Our injection-moulding customers run take-out robots that reach into the open mould, seize the sprue or runner and pull it clear.
We need a small two-jaw pneumatic gripper for the end of the robot's arm.

1. Volume: 1,500 a year. The maker is a small turning and milling shop with no moulds, dies or casting tools. One person assembles by hand with a bench press.
2. It must take sprues and runners 3 to 8 mm across, and open to at least 18 mm at the jaw tips.
3. A sprue still held in the mould may stand 1 mm off centre. The gripper mustn't bend it.
4. Grip at 6 bar: at least 49 N, both jaws together, 12 mm up from the tips.
5. Rated workload: 2.5 kg at 6 bar. The robot accelerates at up to 2 g, so tell us what may be carried on the move.
6. It must close within 0.8 s and last 1.5 million cycles.
7. Supply: filtered air at 3 to 8 bar through one 6 x 4 mm hose, from a 3/2 valve on the robot. There is no electrical supply. Fittings are M5. Some arms bring the hose in from the mounting end, others from the front.
8. Mounting: some arm plates are 5 mm thick with one 10.5 mm hole, for an M10 x 1 stem and nut. Others have two M4 tapped holes 16 mm apart. One gripper must suit both.
9. Space, with the hose at the mounting end: at most 105 mm long including the hose connection, 38 mm wide at any jaw position, and 20 mm thick.
10. Mass: at most 70 g.
11. The air around the open mould reaches 60 °C.

---

**What the sprue and the air line ask for**

Grip decides the cylinder. Half of 49 N on a 25 mm lever is 0.61 N m per jaw, after the losses to seal and return spring. Strength is checked at 8 bar, and closing at 3 bar. The 20 mm thickness limits the bore, and the 38 mm width limits the stroke.

**Two pistons across the body**

| Choice | Option | At the brief's limits | Verdict |
|---|---|---|---|
| Jaw motion | parallel, a jaw on each piston | 9 mm stroke each; 2 x (8 + 9) = 34 mm of bore leaves 4 mm for both jaw carriers | loses |
| | swinging on pivots | 4.7 mm stroke moves each tip about 10 mm | chosen |
| Drive | one piston along the body, with a wedge | its force is shared, so at the same bore an equal jaw moment needs a 2:1 wedge and 9.4 mm stroke; coupled jaws push an off-centre sprue | loses |
| | two opposed pistons in one cross bore | full force on each jaw, jaws independent | chosen |
| Air's task | spring closes, air opens | the spring must give 0.61 N m per jaw; 3 bar on a 12 mm bore gives 34 N x 16.5 mm = 0.56 N m | can't open |
| | air closes, spring opens | grip follows pressure | chosen |
| Return | torsion spring at each pivot | the same 30 N x 7.2 mm = 0.22 N m in 1 mm wire is about 2,200 MPa; thicker wire takes width from the pivot bearing | loses |
| | one compression spring between the jaws | about 400 MPa shear open, an estimated 950 MPa shut | chosen |

Air enters between the pistons and drives them apart. Each pushes the tail of a jaw outward, so the tip swings inward.

**Bore and lever**

A 10 mm bore gives 47 N at 6 bar. The jaw needs about 56 N, counting spring and seal. The bore is therefore 12 mm, a standard seal size, giving 68 N at 6 bar and 90 N at 8 bar. With 1.5 mm of wall each side, the body is 15 mm thick.

The pivots are 20.5 mm apart and 16 mm below the bore axis. The jaw's rounded nose stands 16.5 mm above its pivot, so it crosses the piston axis during the swing and stays within 0.6 mm of it. A 16.5° swing brings the lips together from a 20.8 mm opening.

With the jaws nearly shut, the net moment is (68 − 3) N x 15.6 mm − 30 N x 7.2 mm = 0.80 N m. That is 32 N per jaw, or 64 N together. The 3 N of seal drag is an estimate.

**Stops that protect the seals**

The jaw slot leaves a web under the bore. Open, each tail rests on the web's sloping side, with the pistons 0.2 mm from the middle. If one jaw follows a sprue past centre, its heel meets the web's underside at 18°. The seal then stands 0.2 mm short of the ramp at the web's edge, so it can't run out into the slot.

**Return spring**

The spring is of 1 mm wire, 7.4 mm across, with 12.5 active coils, and sits 7 mm below the pivots. It gives 20 N open and about 30 N shut. As the jaws close it bows, which raises its shear to an estimated 950 MPa. The wire is shot peened for that reason, and the margin remains thin: the wire's grade, and its fatigue limit for this swing of stress, must be settled before release.

**Teeth, jaws and pivots**

Each jaw has twelve right-angled grooves at 2 mm pitch, 0.9 mm deep, and a lip 0.4 mm proud at the tip. The spring's notch leaves the jaw a back of 3.55 x 8 mm. Gripping at the tips at 8 bar, about 33 N x 29 mm gives 57 MPa there. The seat corner is rounded to R0.5 because it concentrates this stress; its fatigue under the hard coat is still to be worked out.

A pivot is loaded most by a sprue high up between the jaws, 12 mm below it: about 90 + 100 + 30 = 220 N at 8 bar. On a 3 mm pin and 7.4 mm of plain hole that is some 10 MPa, so greased hard anodising is to run without a bush; its wear over 1.5 million cycles is to be tested.

**Pieces for a turning and milling shop**

| Piece | Material | Process, and what it asks of the shape |
|---|---|---|
| Body, 1 | aluminium 6061-T6 | turned from both ends, then milled; slot open at the end and both sides; hard anodised with the pin seats plugged |
| Jaw, 2 | aluminium 7075-T6 | milled from flat bar; straight grooves for a 90° cutter; hard anodised all over |
| Piston, 2 | acetal | turned, grooved and parted in one chucking; fully round |
| Spring, 1 | spring steel | coiled, ends ground, shot peened |

The coat closes a hole by 0.025 mm, so the bore is reamed to 12.03 mm and the jaw's pivot hole to 3.1 mm. The pin seats stay bare at 2.98 mm for a press fit.

Bought parts are two U-cup seals 12 x 8 x 2.5, two hardened dowels 3 m6 x 14, two M5 sealing washers, the hose barb, the port plug and the M10 x 1 nut. A non-return valve for the robot's air line, with push-in ends for 6 mm hose, goes loose in the box; it isn't in the model yet.

**Air path and mounting**

A 2.5 mm drilling runs from the M5 port in the stem, through the front M5 port, to the middle of the bore. Barb and plug can change places. There are no cables. The stem is 15 mm long, enough for the plate, the nut and a spanner. Two 4.2 mm holes, 16 mm apart, go through the body's thickness, so that M4 screws can hold its back against a plate. The nut comes off for this, as its corners stand 0.6 mm proud of the back.

**Assembly and service**

1. Grease the bore and seals, and each jaw's pivot hole, flanks, nose and spring seat. Fit the seals and push a piston in from each side; the mouth's cone folds the lip in.
2. Slide in the right jaw and press its pin, with a shim in the slot.
3. Stand the spring in its seat, bring the left jaw over it and press the second pin.
4. Fit the plug, nut and barb.
5. Test closing at 3 bar, leakage at 8 bar and opening on venting.

The pin seats go right through, so the pins can be pressed out to change seals.

**Against the brief**

1. Volume and shop: met for the processes. The body, jaws and pistons are turned and milled, with no moulds or dies. Coating and spring making go outside. One person can assemble it, as only the pins need the bench press; the hours for about 29 a week aren't worked out yet.
2. Range and opening: met, 3 to 8 mm at 12 mm up from the tips, and 20.8 mm at the tips, against 18 mm. An 8 mm sprue doesn't fit between the top teeth, where the open jaws are 7.7 mm apart.
3. Off-centre sprue: to be tested. The jaws can follow it: a 3 mm runner lying across the teeth, 1 mm off centre, leaves about 0.4 mm to spare 12 mm up from the tips, but only 0.1 mm at the top teeth. The jaws push almost equally once both bear, but the first to touch presses alone until the other arrives. How far that bends a 3 mm sprue must be calculated before release. The price is that the gripper doesn't locate the sprue.
4. Grip: met by calculation, 64 N against 49 N.
5. Workload: met only in part.
   - At rest, with friction of 0.3, a 6 mm runner lying across the teeth, 12 mm up from the tips, holds 2 x 29 N x tan 28° = 31 N. The push is 29 N a jaw because the load's pull also works to open the jaws. An 8 mm runner holds about 24 N, just short of 2.5 kg, and either holds less nearer the tips.
   - Missed for a smooth sprue hanging by friction: gripped 12 mm up from the tips, it slips at about 12 N at 6 mm and 10 N at 8 mm.
   - On the move at 2 g, with a factor of 2, allow 0.2 kg at 6 mm and 0.15 kg at 8 mm.
   - A smooth 8 mm sprue of 2.5 kg needs 24.5 / 10 = 2.45 times the grip merely to hang at rest, so a bore of at least 18 mm, and 18 + 3 + 4 = 25 mm of thickness with its walls and the screw heads; that leaves nothing over for the robot's 2 g or for friction below 0.3. As 20 mm is the limit, we ask the buyer before release: will the loads above do, or may the gripper be thicker? A thicker one needs its bore, jaws and pivots worked out anew for the load on the move; the model has the 12 mm bore.
6. Closing time and life: to be tested. The spring and the nose's line contact on the acetal, about 60 MPa at 8 bar, are the points to watch. The acetal's creep and wear at 60 °C must be worked out too; if it can't bear the nose, the piston needs a metal pad there.
7. Air: by calculation it closes at 3 bar, but with only about 21 N of grip. Opening against seal friction is to be tested. With nothing to hold the pressure, the part drops if the air fails. The instructions therefore call for the non-return valve from the box to be fitted ahead of the robot's 3/2 valve, which must itself stay put when its signal fails. How long this keeps the jaws shut is to be tested before release. A torn hose still drops the part, so the robot's guard must keep people out from under its path.
8. Mounting: met, both ways. Plate and nut take 5 + 3 = 8 mm of the 15 mm stem, and the 4.2 mm holes clear M4 screws 16 mm apart.
9. Space: met. Length is 93 mm of 105, width at most about 34 mm of 38, with the jaws shut, and thickness about 17 mm over plug and nut, or 19 mm of 20 over the 4 mm heads of M4 cap screws.
10. Mass: about 55 g of 70, estimated; to be weighed.
11. Heat: to be tested. The piston keeps about 0.06 mm of its 0.1 mm play at 60 °C.

design.py (build123d, millimetres) builds the pieces and their assembly, and ends with product, the parts list, where each made piece names the folder of its shop programs. Its other words: bodies: what moves as one, the first standing still; joins: how the copies of a body hold; joints: a tree, each at 0 in the pose drawn; stops: copies that meet at the end of a range; followers: pushed along until they touch; springs: their two ends; order: each copy with the way it comes from, and how far; show: about six seconds of the product at work; stands: false if it is held, hung or bolted down; mounted: what a wall, door or bench holds; part_of: the larger machine; carries: the load of its use; yearly: how many are made in a year; spec: the ratings, loads, sizes and flows of such a product; drives: what moves each axis; tools: tool points with their payload.

FILE: design.py
"""Two-jaw pneumatic sprue gripper: single-acting, angular, two opposed pistons in one cross bore."""

import math

from build123d import *


# Body and jaws are hard anodised, and drawn before their coat: only the body's pin seats are plugged, the other reamed holes and the threads leave room for it
COAT_UM = 25  # half of it grows outward, so a hole closes by this much

# Body; its origin is the middle of the shoulder, and a "drop" is measured down from there
BODY_D = 30
BODY_T = 15
BODY_L = 42
EDGE_BREAK = 0.2
END_FLAT_D = 19
END_ANGLE = 24
END_BLEND_R = 8
END_R = 1.5
SHANK_D = 10  # M10 x 1, for the bracket's hole; the thread is cut, but drawn plain
SHANK_PITCH = 1
SHANK_L = 15
SHANK_CHAMFER = 0.7
SHANK_RUN_OUT = 1.5
ROOT_R = 0.4
MOUNT_D = 4.2  # clears M4
MOUNT_SPACING = 16
MOUNT_DROP = 4
HOLE_CHAMFER = 0.3

# Air ports, M5 x 0.8
PORT_D = 5
PORT_PITCH = 0.8
PORT_CORE_D = 4.2
PORT_CHAMFER = 0.2
TOP_THREAD_L = 7
TOP_CORE_L = 9.5
FRONT_DROP = 5
RECESS_D = 9
RECESS_DEPTH = 2
FRONT_THREAD_L = 6.5
FRONT_CORE_L = 8.5
PASSAGE_D = 2.5
DRILL_POINT = 118

# Cylinder and slot
BORE_D = 12
BORE_REAMED_D = BORE_D + 0.03  # 12 H7 once coated
BORE_DROP = 14
BORE_L = 26.6  # between the two mouths; the bore runs on beside the slot, and guides the whole piston to the end of its stroke
MOUTH_D = 12.6  # a cone from here to the bore folds the seal's lip in
LEAD_IN_ANGLE = 30
RAMP_D = 10  # a second cone, below the bore's axis, lifts the lip over the web's edge
RAMP_DROP = 1.5
RAMP_X = 10.6
SLOT_W = 8.2
WEB_W = 21  # the web that the slot leaves, at the bore's underside
WEB_DROP = 27.5  # the web's underside stops the closing jaws
WEB_ANGLE = 20  # its sides stop the opening jaws
WEB_R = 3

# Pivots: hardened and ground dowels ISO 8734 3 m6, greased
PIVOT_SPACING = 20.5
PIVOT_DROP = 30
PIN_D = 3
PIN_OVER = 0.005  # the middle of m6
PIN_L = 14
PIN_SUNK = 0.2  # below the front flat
PIN_CHAMFER = 0.3
PIN_SEAT_D = 2.98  # H7 and bare: a press fit in the cheeks
PIN_BEARING_D = 3.1  # running fit in the jaw, 0.07 of play once coated

# Jaw; its origin is the pivot, x points outward, and it stands open
JAW_T = 8
JAW_OUT = 25
JAW_SWING = 16.5  # the lips meet in the middle
JAW_STOP = 18  # one jaw can follow a sprue past the middle this far, until its heel meets the web
JAW_BACK = 5.4  # outward of the pivot
KNEE_Z = 4.5
KNEE_R = 5
TAIL_ANGLE = 15
TAIL_R = 0.5
TIP_ANGLE = 10
TIP_R = 1.5
LIP_H = 0.4  # the lips meet while the teeth are still apart
LIP_R = 0.3
TEETH = 12
TOOTH_PITCH = 2
TOOTH_DEPTH = 0.9
FIRST_GROOVE = 11.8  # along the toothed face, from the pivot
NOSE_R = 3
NOSE_Z = 16.5
NECK_Z = 14  # where the tail runs into the nose
INSIDE_R = 2.2
HEEL_REACH = 7.75
HEEL_LEAD = 0.5  # leads the jaw into the slot
NOTCH_W = 8.6  # at its floor; the notch goes right across the jaw, and the spring bows in it without touching
NOTCH_FLARE = 5
NOTCH_R = 3.5
NOTCH_RELIEF = 0.1  # its floor lies this far behind the spring's seat
SEAT_D = 8  # milled into the notch's round corners, it holds only the spring's end coil
SEAT_R = 0.5  # round its floor, where the jaw's back is bent most; it also centres the end coil

# Piston; its origin is the tip of its pip
PISTON_D = BORE_D - 0.1
PISTON_L = 7.8
PISTON_HOME = 0.2  # each pip stays this far from the middle, so that the open jaws rest on the web
PISTON_CHAMFER = 0.3
PIP_D = 3  # keeps the air hole open should the pistons touch
PIP_L = 0.3
LAND_L = 1.2
GROOVE_D = 8  # for a pneumatic lip seal 12 x 8 x 2.5
GROOVE_W = 2.8

# Lip seal, drawn free; its lips face the air and go slack when it is vented: greased, it drags with some 3 N and breaks out with some 6
SEAL_H = 2.5
SEAL_SPREAD = 0.2  # each lip stands this far beyond its face of the gland
SEAL_HEEL_PLAY = 0.1
SEAL_LIP_T = 0.5
SEAL_HOLLOW = 1.5

# Opening spring, ends closed and ground, shot peened: 20 N open and 30 N shut; it starts each piston home with 11.5 N and ends with 8.5.
# It is stout enough to need no guide. Shut, it bows upward, and the inside of the bow stays 3.8 over solid (EN 13906-1: 3.0)
SPRING_D = 7.4
SPRING_WIRE = 1
SPRING_COILS = 12.5
SPRING_FREE = 30.5
SPRING_FITTED = 24
SPRING_ARM = 7  # below the pivots

# Fittings
FITTING_THREAD_L = 6
FITTING_HEAD_H = 2.5
WASHER_D = 7
WASHER_T = 0.8
BARB_AF = 7
BARB_CORNERS_D = 7.4
BARB_FACE_D = 6.4
BARB_STEM_D = 4  # for 6 x 4 hose
BARB_RIDGE_D = 5.2
BARB_TIP_D = 3.6
BARB_L = 7.7
BARB_RIDGES = (2.4, 5.1)  # above the hexagon
BARB_BACK = 0.6
BARB_RIDGE_R = 0.4
BARB_TURN = 18
PLUG_AF = 7
PLUG_FACE_D = 7.7
PLUG_SLOT_W = 0.8
PLUG_SLOT_DEPTH = 1
PLUG_SLOT_TURN = 21
NUT_AF = 14
NUT_FACE_D = 13.5
NUT_H = 3
NUT_LIFT = 5.4  # room for the bracket, between nut and shoulder

# Ratings: air, closing time, workload and grip
RATED_BAR = 6
PEAK_BAR = 8
CLOSING_SECONDS = 0.8
# A smooth sprue that hangs by friction alone slips at 12 N: 0.2 kg on a robot that moves at 2 g, with a factor of 2
PAYLOAD_KG = 2.5
GRIP_NEWTONS = 49  # at least, both jaws together, at the rated pressure
GRIP_ARM = 25  # below the pivots


def sin(degrees):
    return math.sin(math.radians(degrees))


def cos(degrees):
    return math.cos(math.radians(degrees))


def tan(degrees):
    return math.tan(math.radians(degrees))


SHOULDER_Z = JAW_OUT + BODY_L
PIVOT_X = PIVOT_SPACING / 2
PIVOT_Z = SHOULDER_Z - PIVOT_DROP
BORE_Z = SHOULDER_Z - BORE_DROP
SPRING_Z = PIVOT_Z - SPRING_ARM
RECESS_Y = RECESS_DEPTH - BODY_T / 2
END_RISE = (BODY_D - END_FLAT_D) / 2 * tan(END_ANGLE)
CREST = PIVOT_X - LIP_H
NOSE_X = PISTON_HOME + PISTON_L + NOSE_R - PIVOT_X
SEAT_X = SPRING_FITTED / 2 - PIVOT_X
SHUT_STROKE, FULL_STROKE = (NOSE_Z * sin(angle) - NOSE_X * (1 - cos(angle)) for angle in (JAW_SWING, JAW_STOP))
SEAL_X = PISTON_HOME + PIP_L + LAND_L + GROOVE_W - SEAL_H
RATED_NEWTONS, PEAK_NEWTONS = (round(math.pi * BORE_D**2 / 4 * bar / 10) for bar in (RATED_BAR, PEAK_BAR))


def web_side(drop):
    """Half the width of the web that the slot leaves under the bore."""
    return WEB_W / 2 - (drop - BORE_DROP - BORE_D / 2) * tan(WEB_ANGLE)


def on_face(inward, along):
    """A point of the open jaw, measured from the pivot square to the toothed face and along it."""
    return (along * sin(JAW_SWING) - inward * cos(JAW_SWING), -along * cos(JAW_SWING) - inward * sin(JAW_SWING))


def corner(sketch, x, y):
    """The corner of a sketch that lies nearest to a point."""
    return sketch.vertices().sort_by_distance((x, y, 0))[0]


def port_section(thread_l, core_l):
    """Half the section of an M5 port whose mouth is at the origin: countersink, thread, core hole and drill point."""
    r, core = PORT_D / 2, PORT_CORE_D / 2
    return [(0, 0), (r + PORT_CHAMFER, 0), (r, -PORT_CHAMFER), (r, -thread_l), (core, -thread_l), (core, -core_l), (0, -core_l - core / tan(DRILL_POINT / 2))]


def make_body():
    r, shank = BODY_D / 2, SHANK_D / 2
    front = Plane.XZ.offset(BODY_T / 2)
    with BuildPart() as body:
        # Turned blank: crowned jaw end, barrel and shank
        with BuildSketch(Plane.XZ) as blank:
            Polygon((0, -BODY_L), (END_FLAT_D / 2, -BODY_L), (r, END_RISE - BODY_L), (r, 0), (shank, 0),
                    (shank, SHANK_L - SHANK_CHAMFER), (shank - SHANK_CHAMFER, SHANK_L), (0, SHANK_L), align=None)
            fillet(corner(blank, END_FLAT_D / 2, -BODY_L), END_BLEND_R)
            fillet(corner(blank, r, END_RISE - BODY_L), END_R)
            fillet(corner(blank, shank, 0), ROOT_R)
        revolve(axis=Axis.Z)
        # Flats
        Box(2 * BODY_D, BODY_T, 3 * BODY_L, mode=Mode.INTERSECT)
        shoulder = body.faces().filter_by(Plane.XY).filter_by_position(Axis.Z, -0.1, 0.1)[0]
        chamfer(shoulder.outer_wire().edges(), EDGE_BREAK)
        # Cylinder, with a lead-in at each mouth, and a ramp at each edge of the web
        for drop, inner, outer, end in ((BORE_DROP, BORE_REAMED_D / 2, MOUTH_D / 2, BORE_L / 2), (BORE_DROP + RAMP_DROP, RAMP_D / 4, RAMP_D / 2, RAMP_X)):
            with BuildSketch(Plane.XZ):
                with Locations((0, -drop)):
                    Polygon((0, 0), (BODY_D, 0), (BODY_D, outer), (end, outer), (end - (outer - inner) / tan(LEAD_IN_ANGLE), inner), (0, inner), align=None)
                mirror(about=Plane.YZ)
            revolve(axis=Axis((0, 0, -drop), (1, 0, 0)), mode=Mode.SUBTRACT)
        # Slot for the jaws: across the end and up both sides into the bore, round the web
        with BuildSketch(Plane.XZ) as slot:
            with Locations((0, -BORE_DROP)):
                Rectangle(BODY_D + 2, BODY_L, align=(Align.CENTER, Align.MAX))
            top, foot = web_side(BORE_DROP), web_side(WEB_DROP)
            Polygon((-foot, -WEB_DROP), (foot, -WEB_DROP), (top, -BORE_DROP), (-top, -BORE_DROP), align=None, mode=Mode.SUBTRACT)
            fillet([corner(slot, side * foot, -WEB_DROP) for side in (-1, 1)], WEB_R)
        extrude(amount=SLOT_W / 2, both=True, mode=Mode.SUBTRACT)
        # Mounting holes and pin seats, countersunk in both flats
        for flat in (front, Plane(-front.origin, x_dir=(-1, 0, 0), z_dir=(0, 1, 0))):
            for spacing, drop, d in ((MOUNT_SPACING, MOUNT_DROP, MOUNT_D), (PIVOT_SPACING, PIVOT_DROP, PIN_SEAT_D)):
                with Locations(flat), Locations((-spacing / 2, -drop), (spacing / 2, -drop)):
                    CounterSinkHole(d / 2, d / 2 + HOLE_CHAMFER, counter_sink_angle=90)
        # Top port, front port in its recess, and the passage through both to the bore
        with BuildSketch(Plane.XZ), Locations((0, SHANK_L)):
            Polygon(*reversed(port_section(TOP_THREAD_L, TOP_CORE_L)), align=None)
        revolve(axis=Axis.Z, mode=Mode.SUBTRACT)
        with Locations(front), Locations((0, -FRONT_DROP)):
            Hole(RECESS_D / 2, RECESS_DEPTH)
        with BuildSketch(Plane((0, RECESS_Y, -FRONT_DROP), x_dir=(1, 0, 0), z_dir=(0, 0, -1))):
            Polygon(*reversed(port_section(FRONT_THREAD_L, FRONT_CORE_L)), align=None)
        revolve(axis=Axis((0, 0, -FRONT_DROP), (0, 1, 0)), mode=Mode.SUBTRACT)
        with Locations((0, 0, SHANK_L)):
            Hole(PASSAGE_D / 2, SHANK_L + BORE_DROP)
    return body.part


def jaw_outline():
    """The jaw's outline before its teeth are cut."""
    # Gripping face: the line of the crests, and the lip, which stands on the floor
    last_groove = FIRST_GROOVE + (TEETH - 1) * TOOTH_PITCH
    first_crest = on_face(CREST, FIRST_GROOVE - TOOTH_PITCH + TOOTH_DEPTH)
    lip_along = (PIVOT_Z - LIP_R - (PIVOT_X - LIP_R) * sin(JAW_SWING)) / cos(JAW_SWING)
    lip = on_face(PIVOT_X, lip_along + LIP_R / tan((90 + JAW_SWING - TIP_ANGLE) / 2))
    # Back and tail, up to the nose that the piston pushes
    tip = (JAW_BACK, lip[1] + (JAW_BACK - lip[0]) * tan(TIP_ANGLE))
    knee = (JAW_BACK, KNEE_Z)
    tail = (JAW_BACK - (NOSE_Z + NOSE_R - KNEE_Z) * tan(TAIL_ANGLE), NOSE_Z + NOSE_R)
    neck = (web_side(PIVOT_DROP - NECK_Z) - PIVOT_X, NECK_Z)
    # The heel's top lies flat under the web at the end of the swing, the tail's inner face on the web's side when the jaw is open
    heel_top = (PIVOT_DROP - WEB_DROP) / cos(JAW_STOP)
    heel = (-HEEL_REACH, heel_top - HEEL_REACH * tan(JAW_STOP))
    crook_x = (web_side(PIVOT_DROP - heel_top) - PIVOT_X) / (1 - tan(WEB_ANGLE) * tan(JAW_STOP))
    crook = (crook_x, heel_top + crook_x * tan(JAW_STOP))
    # Notch for the spring: it flares from its floor to the heel above, and to the first tooth's flank below
    floor, flare, flank = SEAT_X + NOTCH_RELIEF, tan(NOTCH_FLARE), tan(45 + JAW_SWING)
    floor_top, floor_foot = (floor, NOTCH_W / 2 - SPRING_ARM), (floor, -NOTCH_W / 2 - SPRING_ARM)
    mouth_top = (-HEEL_REACH, floor_top[1] + (floor + HEEL_REACH) * flare)
    depth = (first_crest[1] + (floor - first_crest[0]) * flank - floor_foot[1]) / (flank - flare)
    mouth_foot = (floor - depth, floor_foot[1] - depth * flare)
    with BuildSketch() as outline:
        Polygon(lip, tip, knee, tail, (NOSE_X, tail[1]), neck, crook, heel, mouth_top, floor_top, floor_foot, mouth_foot, first_crest,
                on_face(CREST, last_groove + TOOTH_DEPTH), on_face(PIVOT_X, last_groove + TOOTH_DEPTH + LIP_H), align=None)
        with BuildLine():
            nose = CenterArc((NOSE_X, NOSE_Z), NOSE_R, 90, 210)
            Line(nose @ 1, nose @ 0)
        make_face()
        for point, radius in ((lip, LIP_R), (tip, TIP_R), (knee, KNEE_R), (tail, TAIL_R), (neck, INSIDE_R), (crook, INSIDE_R), (floor_top, NOTCH_R), (floor_foot, NOTCH_R)):
            fillet(corner(outline, *point), radius)
    return outline.sketch


def make_jaw():
    with BuildPart() as jaw:
        extrude(Plane.XZ * jaw_outline(), amount=JAW_T / 2, both=True)
        chamfer(jaw.edges().filter_by(Axis.Z).group_by(Axis.X)[0], HEEL_LEAD)
        # Teeth: right-angled grooves across the face
        with BuildSketch(Plane.XZ):
            with Locations(*[on_face(CREST - TOOTH_DEPTH, FIRST_GROOVE + k * TOOTH_PITCH) for k in range(TEETH)]):
                Polygon((0, 0), on_face(TOOTH_DEPTH, -TOOTH_DEPTH), on_face(TOOTH_PITCH, 0), on_face(TOOTH_DEPTH, TOOTH_DEPTH), align=None)
        extrude(amount=JAW_T, both=True, mode=Mode.SUBTRACT)
        # Pivot bearing, countersunk on both sides
        with Locations(Plane.XZ.offset(JAW_T / 2), Plane.ZX.offset(JAW_T / 2)):
            CounterSinkHole(PIN_BEARING_D / 2, PIN_BEARING_D / 2 + HOLE_CHAMFER, counter_sink_angle=90)
        # Seat for the spring
        with BuildSketch(Plane.XY.offset(-SPRING_ARM)) as seat:
            with Locations((SEAT_X, 0)):
                Rectangle(NOTCH_R, SEAT_D / 2, align=(Align.MAX, Align.MIN))
            fillet(seat.vertices().group_by(Axis.X)[-1].sort_by(Axis.Y)[-1], SEAT_R)
        revolve(axis=Axis((0, 0, -SPRING_ARM), (1, 0, 0)), mode=Mode.SUBTRACT)
    return jaw.part


def make_piston():
    r, groove = PISTON_D / 2, PIP_L + LAND_L
    with BuildPart() as piston:
        with BuildSketch(Plane.XZ) as section:
            Polygon((0, 0), (PIP_D / 2, 0), (PIP_D / 2, PIP_L), (r, PIP_L), (r, PISTON_L), (0, PISTON_L), align=None)
            chamfer([corner(section, r, z) for z in (PIP_L, PISTON_L)], PISTON_CHAMFER)
            with Locations((GROOVE_D / 2, groove)):
                Rectangle(r, GROOVE_W, align=Align.MIN, mode=Mode.SUBTRACT)
        revolve(axis=Axis.Z)
    return piston.part


def make_spring():
    with BuildPart() as spring:
        with BuildSketch():
            Circle(SPRING_D / 2)
            Circle(SPRING_D / 2 - SPRING_WIRE, mode=Mode.SUBTRACT)
        extrude(amount=SPRING_FITTED)
    return spring.part


def make_lip_seal():
    inner, outer, middle = GROOVE_D / 2 - SEAL_SPREAD, BORE_D / 2 + SEAL_SPREAD, (GROOVE_D + BORE_D) / 4
    with BuildPart() as seal:
        with BuildSketch(Plane.XZ):
            Polygon((inner, 0), (inner + SEAL_LIP_T, 0), (middle - SEAL_LIP_T / 2, SEAL_HOLLOW), (middle + SEAL_LIP_T / 2, SEAL_HOLLOW), (outer - SEAL_LIP_T, 0), (outer, 0),
                    (BORE_D / 2 - SEAL_HEEL_PLAY, SEAL_HOLLOW), (BORE_D / 2 - SEAL_HEEL_PLAY, SEAL_H), (GROOVE_D / 2, SEAL_H), (GROOVE_D / 2, SEAL_HOLLOW), align=None)
        revolve(axis=Axis.Z)
    return seal.part


def make_pivot_pin():
    with BuildPart() as pin:
        with BuildSketch():
            Circle((PIN_D + PIN_OVER) / 2)
        extrude(amount=PIN_L)
        chamfer(pin.edges().filter_by(GeomType.CIRCLE), PIN_CHAMFER)
    return pin.part


def make_sealing_washer():
    with BuildPart() as washer:
        with BuildSketch():
            Circle(WASHER_D / 2)
            Circle(PORT_D / 2, mode=Mode.SUBTRACT)
        extrude(amount=WASHER_T)
    return washer.part


def hexagon(across_flats, height, face_d, both=False):
    """A hexagon on z = 0 whose corners are chamfered at 30 degrees from a face of face_d."""
    r = across_flats / 2 / cos(30) + 0.1
    fall = (r - face_d / 2) * tan(30)
    with BuildPart() as head:
        with BuildSketch():
            RegularPolygon(across_flats / 2, 6, major_radius=False)
        extrude(amount=height)
        with BuildSketch(Plane.XZ):
            foot = [(face_d / 2, 0), (r, fall)] if both else [(r, 0)]
            Polygon((0, 0), *foot, (r, height - fall), (face_d / 2, height), (0, height), align=None)
        revolve(axis=Axis.Z, mode=Mode.INTERSECT)
    return head.part


def make_hose_barb():
    stem, ridge, (low, high) = BARB_STEM_D / 2, BARB_RIDGE_D / 2, BARB_RIDGES
    with BuildPart() as barb:
        add(hexagon(BARB_AF, FITTING_HEAD_H, BARB_FACE_D))
        Cylinder(BARB_CORNERS_D / 2, 2 * FITTING_HEAD_H, mode=Mode.INTERSECT)
        with BuildSketch(Plane.XZ) as section:
            with Locations((0, FITTING_HEAD_H)):
                Polygon((0, 0), (stem, 0), (stem, low - BARB_BACK), (ridge, low), (stem, high - BARB_BACK), (ridge, high), (BARB_TIP_D / 2, BARB_L), (0, BARB_L), align=None)
            fillet([corner(section, ridge, FITTING_HEAD_H + z) for z in BARB_RIDGES], BARB_RIDGE_R)
        revolve(axis=Axis.Z)
        Cylinder(PORT_D / 2, FITTING_THREAD_L, align=(Align.CENTER, Align.CENTER, Align.MAX))
        chamfer(barb.edges().sort_by(Axis.Z)[0], PORT_PITCH / 2)
        Hole(PASSAGE_D / 2)
    return barb.part


def make_port_plug():
    with BuildPart() as plug:
        add(hexagon(PLUG_AF, FITTING_HEAD_H, PLUG_FACE_D))
        Cylinder(PORT_D / 2, FITTING_THREAD_L, align=(Align.CENTER, Align.CENTER, Align.MAX))
        chamfer(plug.edges().sort_by(Axis.Z)[0], PORT_PITCH / 2)
        with BuildSketch(Plane.XY.offset(FITTING_HEAD_H)):
            Rectangle(2 * PLUG_AF, PLUG_SLOT_W, rotation=-PLUG_SLOT_TURN)
        extrude(amount=-PLUG_SLOT_DEPTH, mode=Mode.SUBTRACT)
    return plug.part


def make_lock_nut():
    with BuildPart() as nut:
        add(hexagon(NUT_AF, NUT_H, NUT_FACE_D, both=True))
        Hole(SHANK_D / 2)
    return nut.part


if __name__ == "__main__":
    jaw, piston, seal, pin, washer = make_jaw(), make_piston(), make_lip_seal(), make_pivot_pin(), make_sealing_washer()
    top_port = Location((0, 0, SHOULDER_Z + SHANK_L))
    front_port = Location((0, RECESS_Y, SHOULDER_Z - FRONT_DROP), (90, 0, 0))
    assembly = Compound(children=[
        Location((0, 0, SHOULDER_Z)) * make_body(),  # Body-1
        Location((PIVOT_X, 0, PIVOT_Z)) * jaw,  # Jaw-1
        Location((-PIVOT_X, 0, PIVOT_Z), (0, 0, 180)) * jaw,  # Jaw-2
        *[Location((side * PIVOT_X, PIN_SUNK - BODY_T / 2, PIVOT_Z), (-90, 0, 0)) * pin for side in (1, -1)],  # Pivot pin
        *[Location((side * PISTON_HOME, 0, BORE_Z), (0, side * 90, 0)) * piston for side in (1, -1)],  # Piston
        *[Location((side * SEAL_X, 0, BORE_Z), (0, side * 90, 0)) * seal for side in (1, -1)],  # Lip seal
        Location((-SPRING_FITTED / 2, 0, SPRING_Z), (0, 90, 0)) * make_spring(),  # Spring-1
        *[port * washer for port in (top_port, front_port)],  # Sealing washer
        top_port * Location((0, 0, WASHER_T), (0, 0, BARB_TURN)) * make_hose_barb(),  # Hose barb-1
        front_port * Location((0, 0, WASHER_T)) * make_port_plug(),  # Port plug-1
        Location((0, 0, SHOULDER_Z + NUT_LIFT)) * make_lock_nut(),  # Lock nut-1
    ])

SIDES = (("right", 1, 1), ("left", 2, -1))
FITTING_THREAD = [{"male": True, "d": PORT_D, "pitch": PORT_PITCH, "from": [0, 0, 0], "to": [0, 0, -FITTING_THREAD_L]}]

product = {
    "name": "Two-jaw pneumatic sprue gripper",
    "yearly": 1500,
    "pieces": {
        "Body": {"folder": "body", "material": "aluminium 6061-T6", "finish": "black anodised",
                 "threads": [{"male": True, "d": SHANK_D, "pitch": SHANK_PITCH, "from": [0, 0, SHANK_RUN_OUT], "to": [0, 0, SHANK_L]},
                             {"male": False, "d": PORT_D, "pitch": PORT_PITCH, "from": [0, 0, SHANK_L], "to": [0, 0, SHANK_L - TOP_THREAD_L]},
                             {"male": False, "d": PORT_D, "pitch": PORT_PITCH, "from": [0, RECESS_Y, -FRONT_DROP], "to": [0, RECESS_Y + FRONT_THREAD_L, -FRONT_DROP]}]},
        "Jaw": {"folder": "jaw", "material": "aluminium 7075-T6", "finish": "black anodised"},
        "Piston": {"folder": "piston", "material": "acetal (POM)", "finish": "black plastic"},
        "Spring": {"folder": "spring", "material": "spring steel", "finish": "blackened steel"},
        "Lip seal": {"bought": f"pneumatic U-cup piston seal {BORE_D} x {GROOVE_D} x {SEAL_H}, NBR 70, greased", "material": "rubber NBR", "finish": "black rubber", "grams": 0.15},
        "Pivot pin": {"bought": f"hardened and ground dowel pin ISO 8734 {PIN_D} m6 x {PIN_L}, stainless C1", "material": "stainless steel 420", "finish": "stainless steel", "grams": 0.8},
        "Sealing washer": {"bought": "M5 sealing washer 5 x 7 x 0.8, steel faced with NBR", "material": "mild steel S235", "finish": "black rubber", "grams": 0.1},
        "Hose barb": {"bought": "straight hose barb M5 x 6 for 6 x 4 hose, nickel-plated brass", "material": "brass C360", "finish": "nickel", "grams": 2.2, "threads": FITTING_THREAD},
        "Port plug": {"bought": "slotted hexagon blanking plug M5 x 6, nickel-plated brass", "material": "brass C360", "finish": "nickel", "grams": 1.8, "threads": FITTING_THREAD},
        "Lock nut": {"bought": "thin lock nut M10 x 1, 14 across flats, nickel-plated steel", "material": "mild steel S235", "finish": "nickel", "grams": 2.1,
                     "threads": [{"male": False, "d": SHANK_D, "pitch": SHANK_PITCH, "from": [0, 0, 0], "to": [0, 0, NUT_H]}]},
    },
    "bodies": {
        "body": ["Body-1"],
        **{f"{name} piston": [f"Piston-{n}", f"Lip seal-{n}"] for name, n, side in SIDES},
        **{f"{name} jaw": [f"Jaw-{n}"] for name, n, side in SIDES},
    },
    "joins": [[f"Pivot pin-{n}", "Body-1", "press"] for name, n, side in SIDES],
    "joints": [
        *[{"name": f"{name} piston", "type": "slide", "on": "body", "moves": f"{name} piston", "at": [side * SEAL_X, 0, BORE_Z], "axis": [side, 0, 0], "range": [0, FULL_STROKE]} for name, n, side in SIDES],
        *[{"name": f"{name} jaw", "type": "hinge", "on": "body", "moves": f"{name} jaw", "at": [side * PIVOT_X, 0, PIVOT_Z], "axis": [0, side, 0], "range": [0, JAW_STOP]} for name, n, side in SIDES],
    ],
    "stops": [{"joint": f"{name} jaw", "at": angle, "between": [f"Jaw-{n}", "Body-1"]} for name, n, side in SIDES for angle in (0, JAW_STOP)],
    "followers": [{"joint": f"{name} jaw", "between": [f"Jaw-{n}", f"Piston-{n}"], "toward": -1} for name, n, side in SIDES],
    "springs": [{"copy": "Spring-1", "from": ["left jaw", [-SPRING_FITTED / 2, 0, SPRING_Z]], "to": ["right jaw", [SPRING_FITTED / 2, 0, SPRING_Z]]}],
    # Supply: filtered air at 3 to 8 bar from the robot's 3/2 valve, by 6 x 4 hose to the barb, and down the shank to the room between the pistons.
    # That valve also vents it. The gripper has no cable, board, sensor or brake. The forces are the cylinder's, before some 3 N of seal drag.
    "drives": [{"joint": f"{name} piston", "by": ["Body-1", f"Piston-{n}"], "rated": RATED_NEWTONS, "peak": PEAK_NEWTONS,
                "speed": round(SHUT_STROKE / CLOSING_SECONDS)} for name, n, side in SIDES],
    "tools": [{"on": "Jaw-1", "at": [PIVOT_X + on_face(CREST, GRIP_ARM)[0], 0, PIVOT_Z + on_face(CREST, GRIP_ARM)[1]], "payload_kg": PAYLOAD_KG}],
    "carries": [{"on": ["Jaw-1", "Jaw-2"], "newtons": 10 * PAYLOAD_KG}],
    # Greased for life as they go in, with NBR-safe pneumatic grease (NLGI 2): bore, seals and their hollows, pivot holes, jaw flanks, noses and spring seats
    "order": [
        {"put": ["Body-1"]},
        *[step for name, n, side in SIDES for step in (
            {"group": f"{name} sealed piston", "steps": [{"put": [f"Piston-{n}"]}, {"put": [f"Lip seal-{n}"], "from": [-side, 0, 0], "travel": 10}]},
            {"put": [f"@{name} sealed piston"], "from": [side, 0, 0], "travel": 25})],
        {"put": ["Jaw-1"], "from": [1, 0, 0], "travel": 25},
        {"put": ["Pivot pin-1"], "from": [0, -1, 0], "travel": 20},
        {"put": ["Spring-1"], "from": [-1, 0, 0], "travel": 35},
        {"put": ["Jaw-2"], "from": [-1, 0, 0], "travel": 25},
        {"put": ["Pivot pin-2"], "from": [0, -1, 0], "travel": 20},
        {"group": "plug", "steps": [{"put": ["Port plug-1"]}, {"put": ["Sealing washer-2"], "from": [0, 1, 0], "travel": 10}]},
        {"put": ["@plug"], "from": [0, -1, 0], "travel": 15},
        {"put": ["Lock nut-1"], "from": [0, 0, 1], "travel": 20},
        {"group": "barb", "steps": [{"put": ["Hose barb-1"]}, {"put": ["Sealing washer-1"], "from": [0, 0, -1], "travel": 10}]},
        {"put": ["@barb"], "from": [0, 0, 1], "travel": 15},
    ],
    "show": [{"move": {"right piston": stroke, "left piston": stroke}, "seconds": seconds}
             for stroke, seconds in 2 * ((SHUT_STROKE, CLOSING_SECONDS), (SHUT_STROKE, 1), (0, CLOSING_SECONDS), (0, 0.4))],
    "stands": False,
    "mounted": ["Body-1"],
    "part_of": "end-of-arm tool of a take-out robot",
    "spec": {
        "grams": 55,
        "size": [PIVOT_SPACING + 2 * JAW_BACK, None, SHOULDER_Z + SHANK_L + WASHER_T + FITTING_HEAD_H + BARB_L],
        "mates": [["Body-1", "M10x1"], ["Body-1", "M5"], ["Body-1", f"holes {MOUNT_SPACING}"]],
        "loads": [{"in": "Body-1", "bar": PEAK_BAR}, *[{"joint": f"{name} jaw", "newton_metres": round(PEAK_NEWTONS * NOSE_Z / 1000, 1)} for name, n, side in SIDES]],
        "work": [{"drive": f"{name} piston", "by": "fluid", "out": f"{name} jaw", "travel": JAW_STOP, "newtons": GRIP_NEWTONS / 2 * GRIP_ARM, "rated": RATED_NEWTONS} for name, n, side in SIDES],
        # The air leaves by the barb again; "out" is the shut room between the pistons
        "flows": [{"of": "air", "bar": PEAK_BAR, "in": [0, 0, SHOULDER_Z + SHANK_L + BARB_L], "out": [0, 0, BORE_Z + PISTON_D / 2 - 1]}],
    },
}
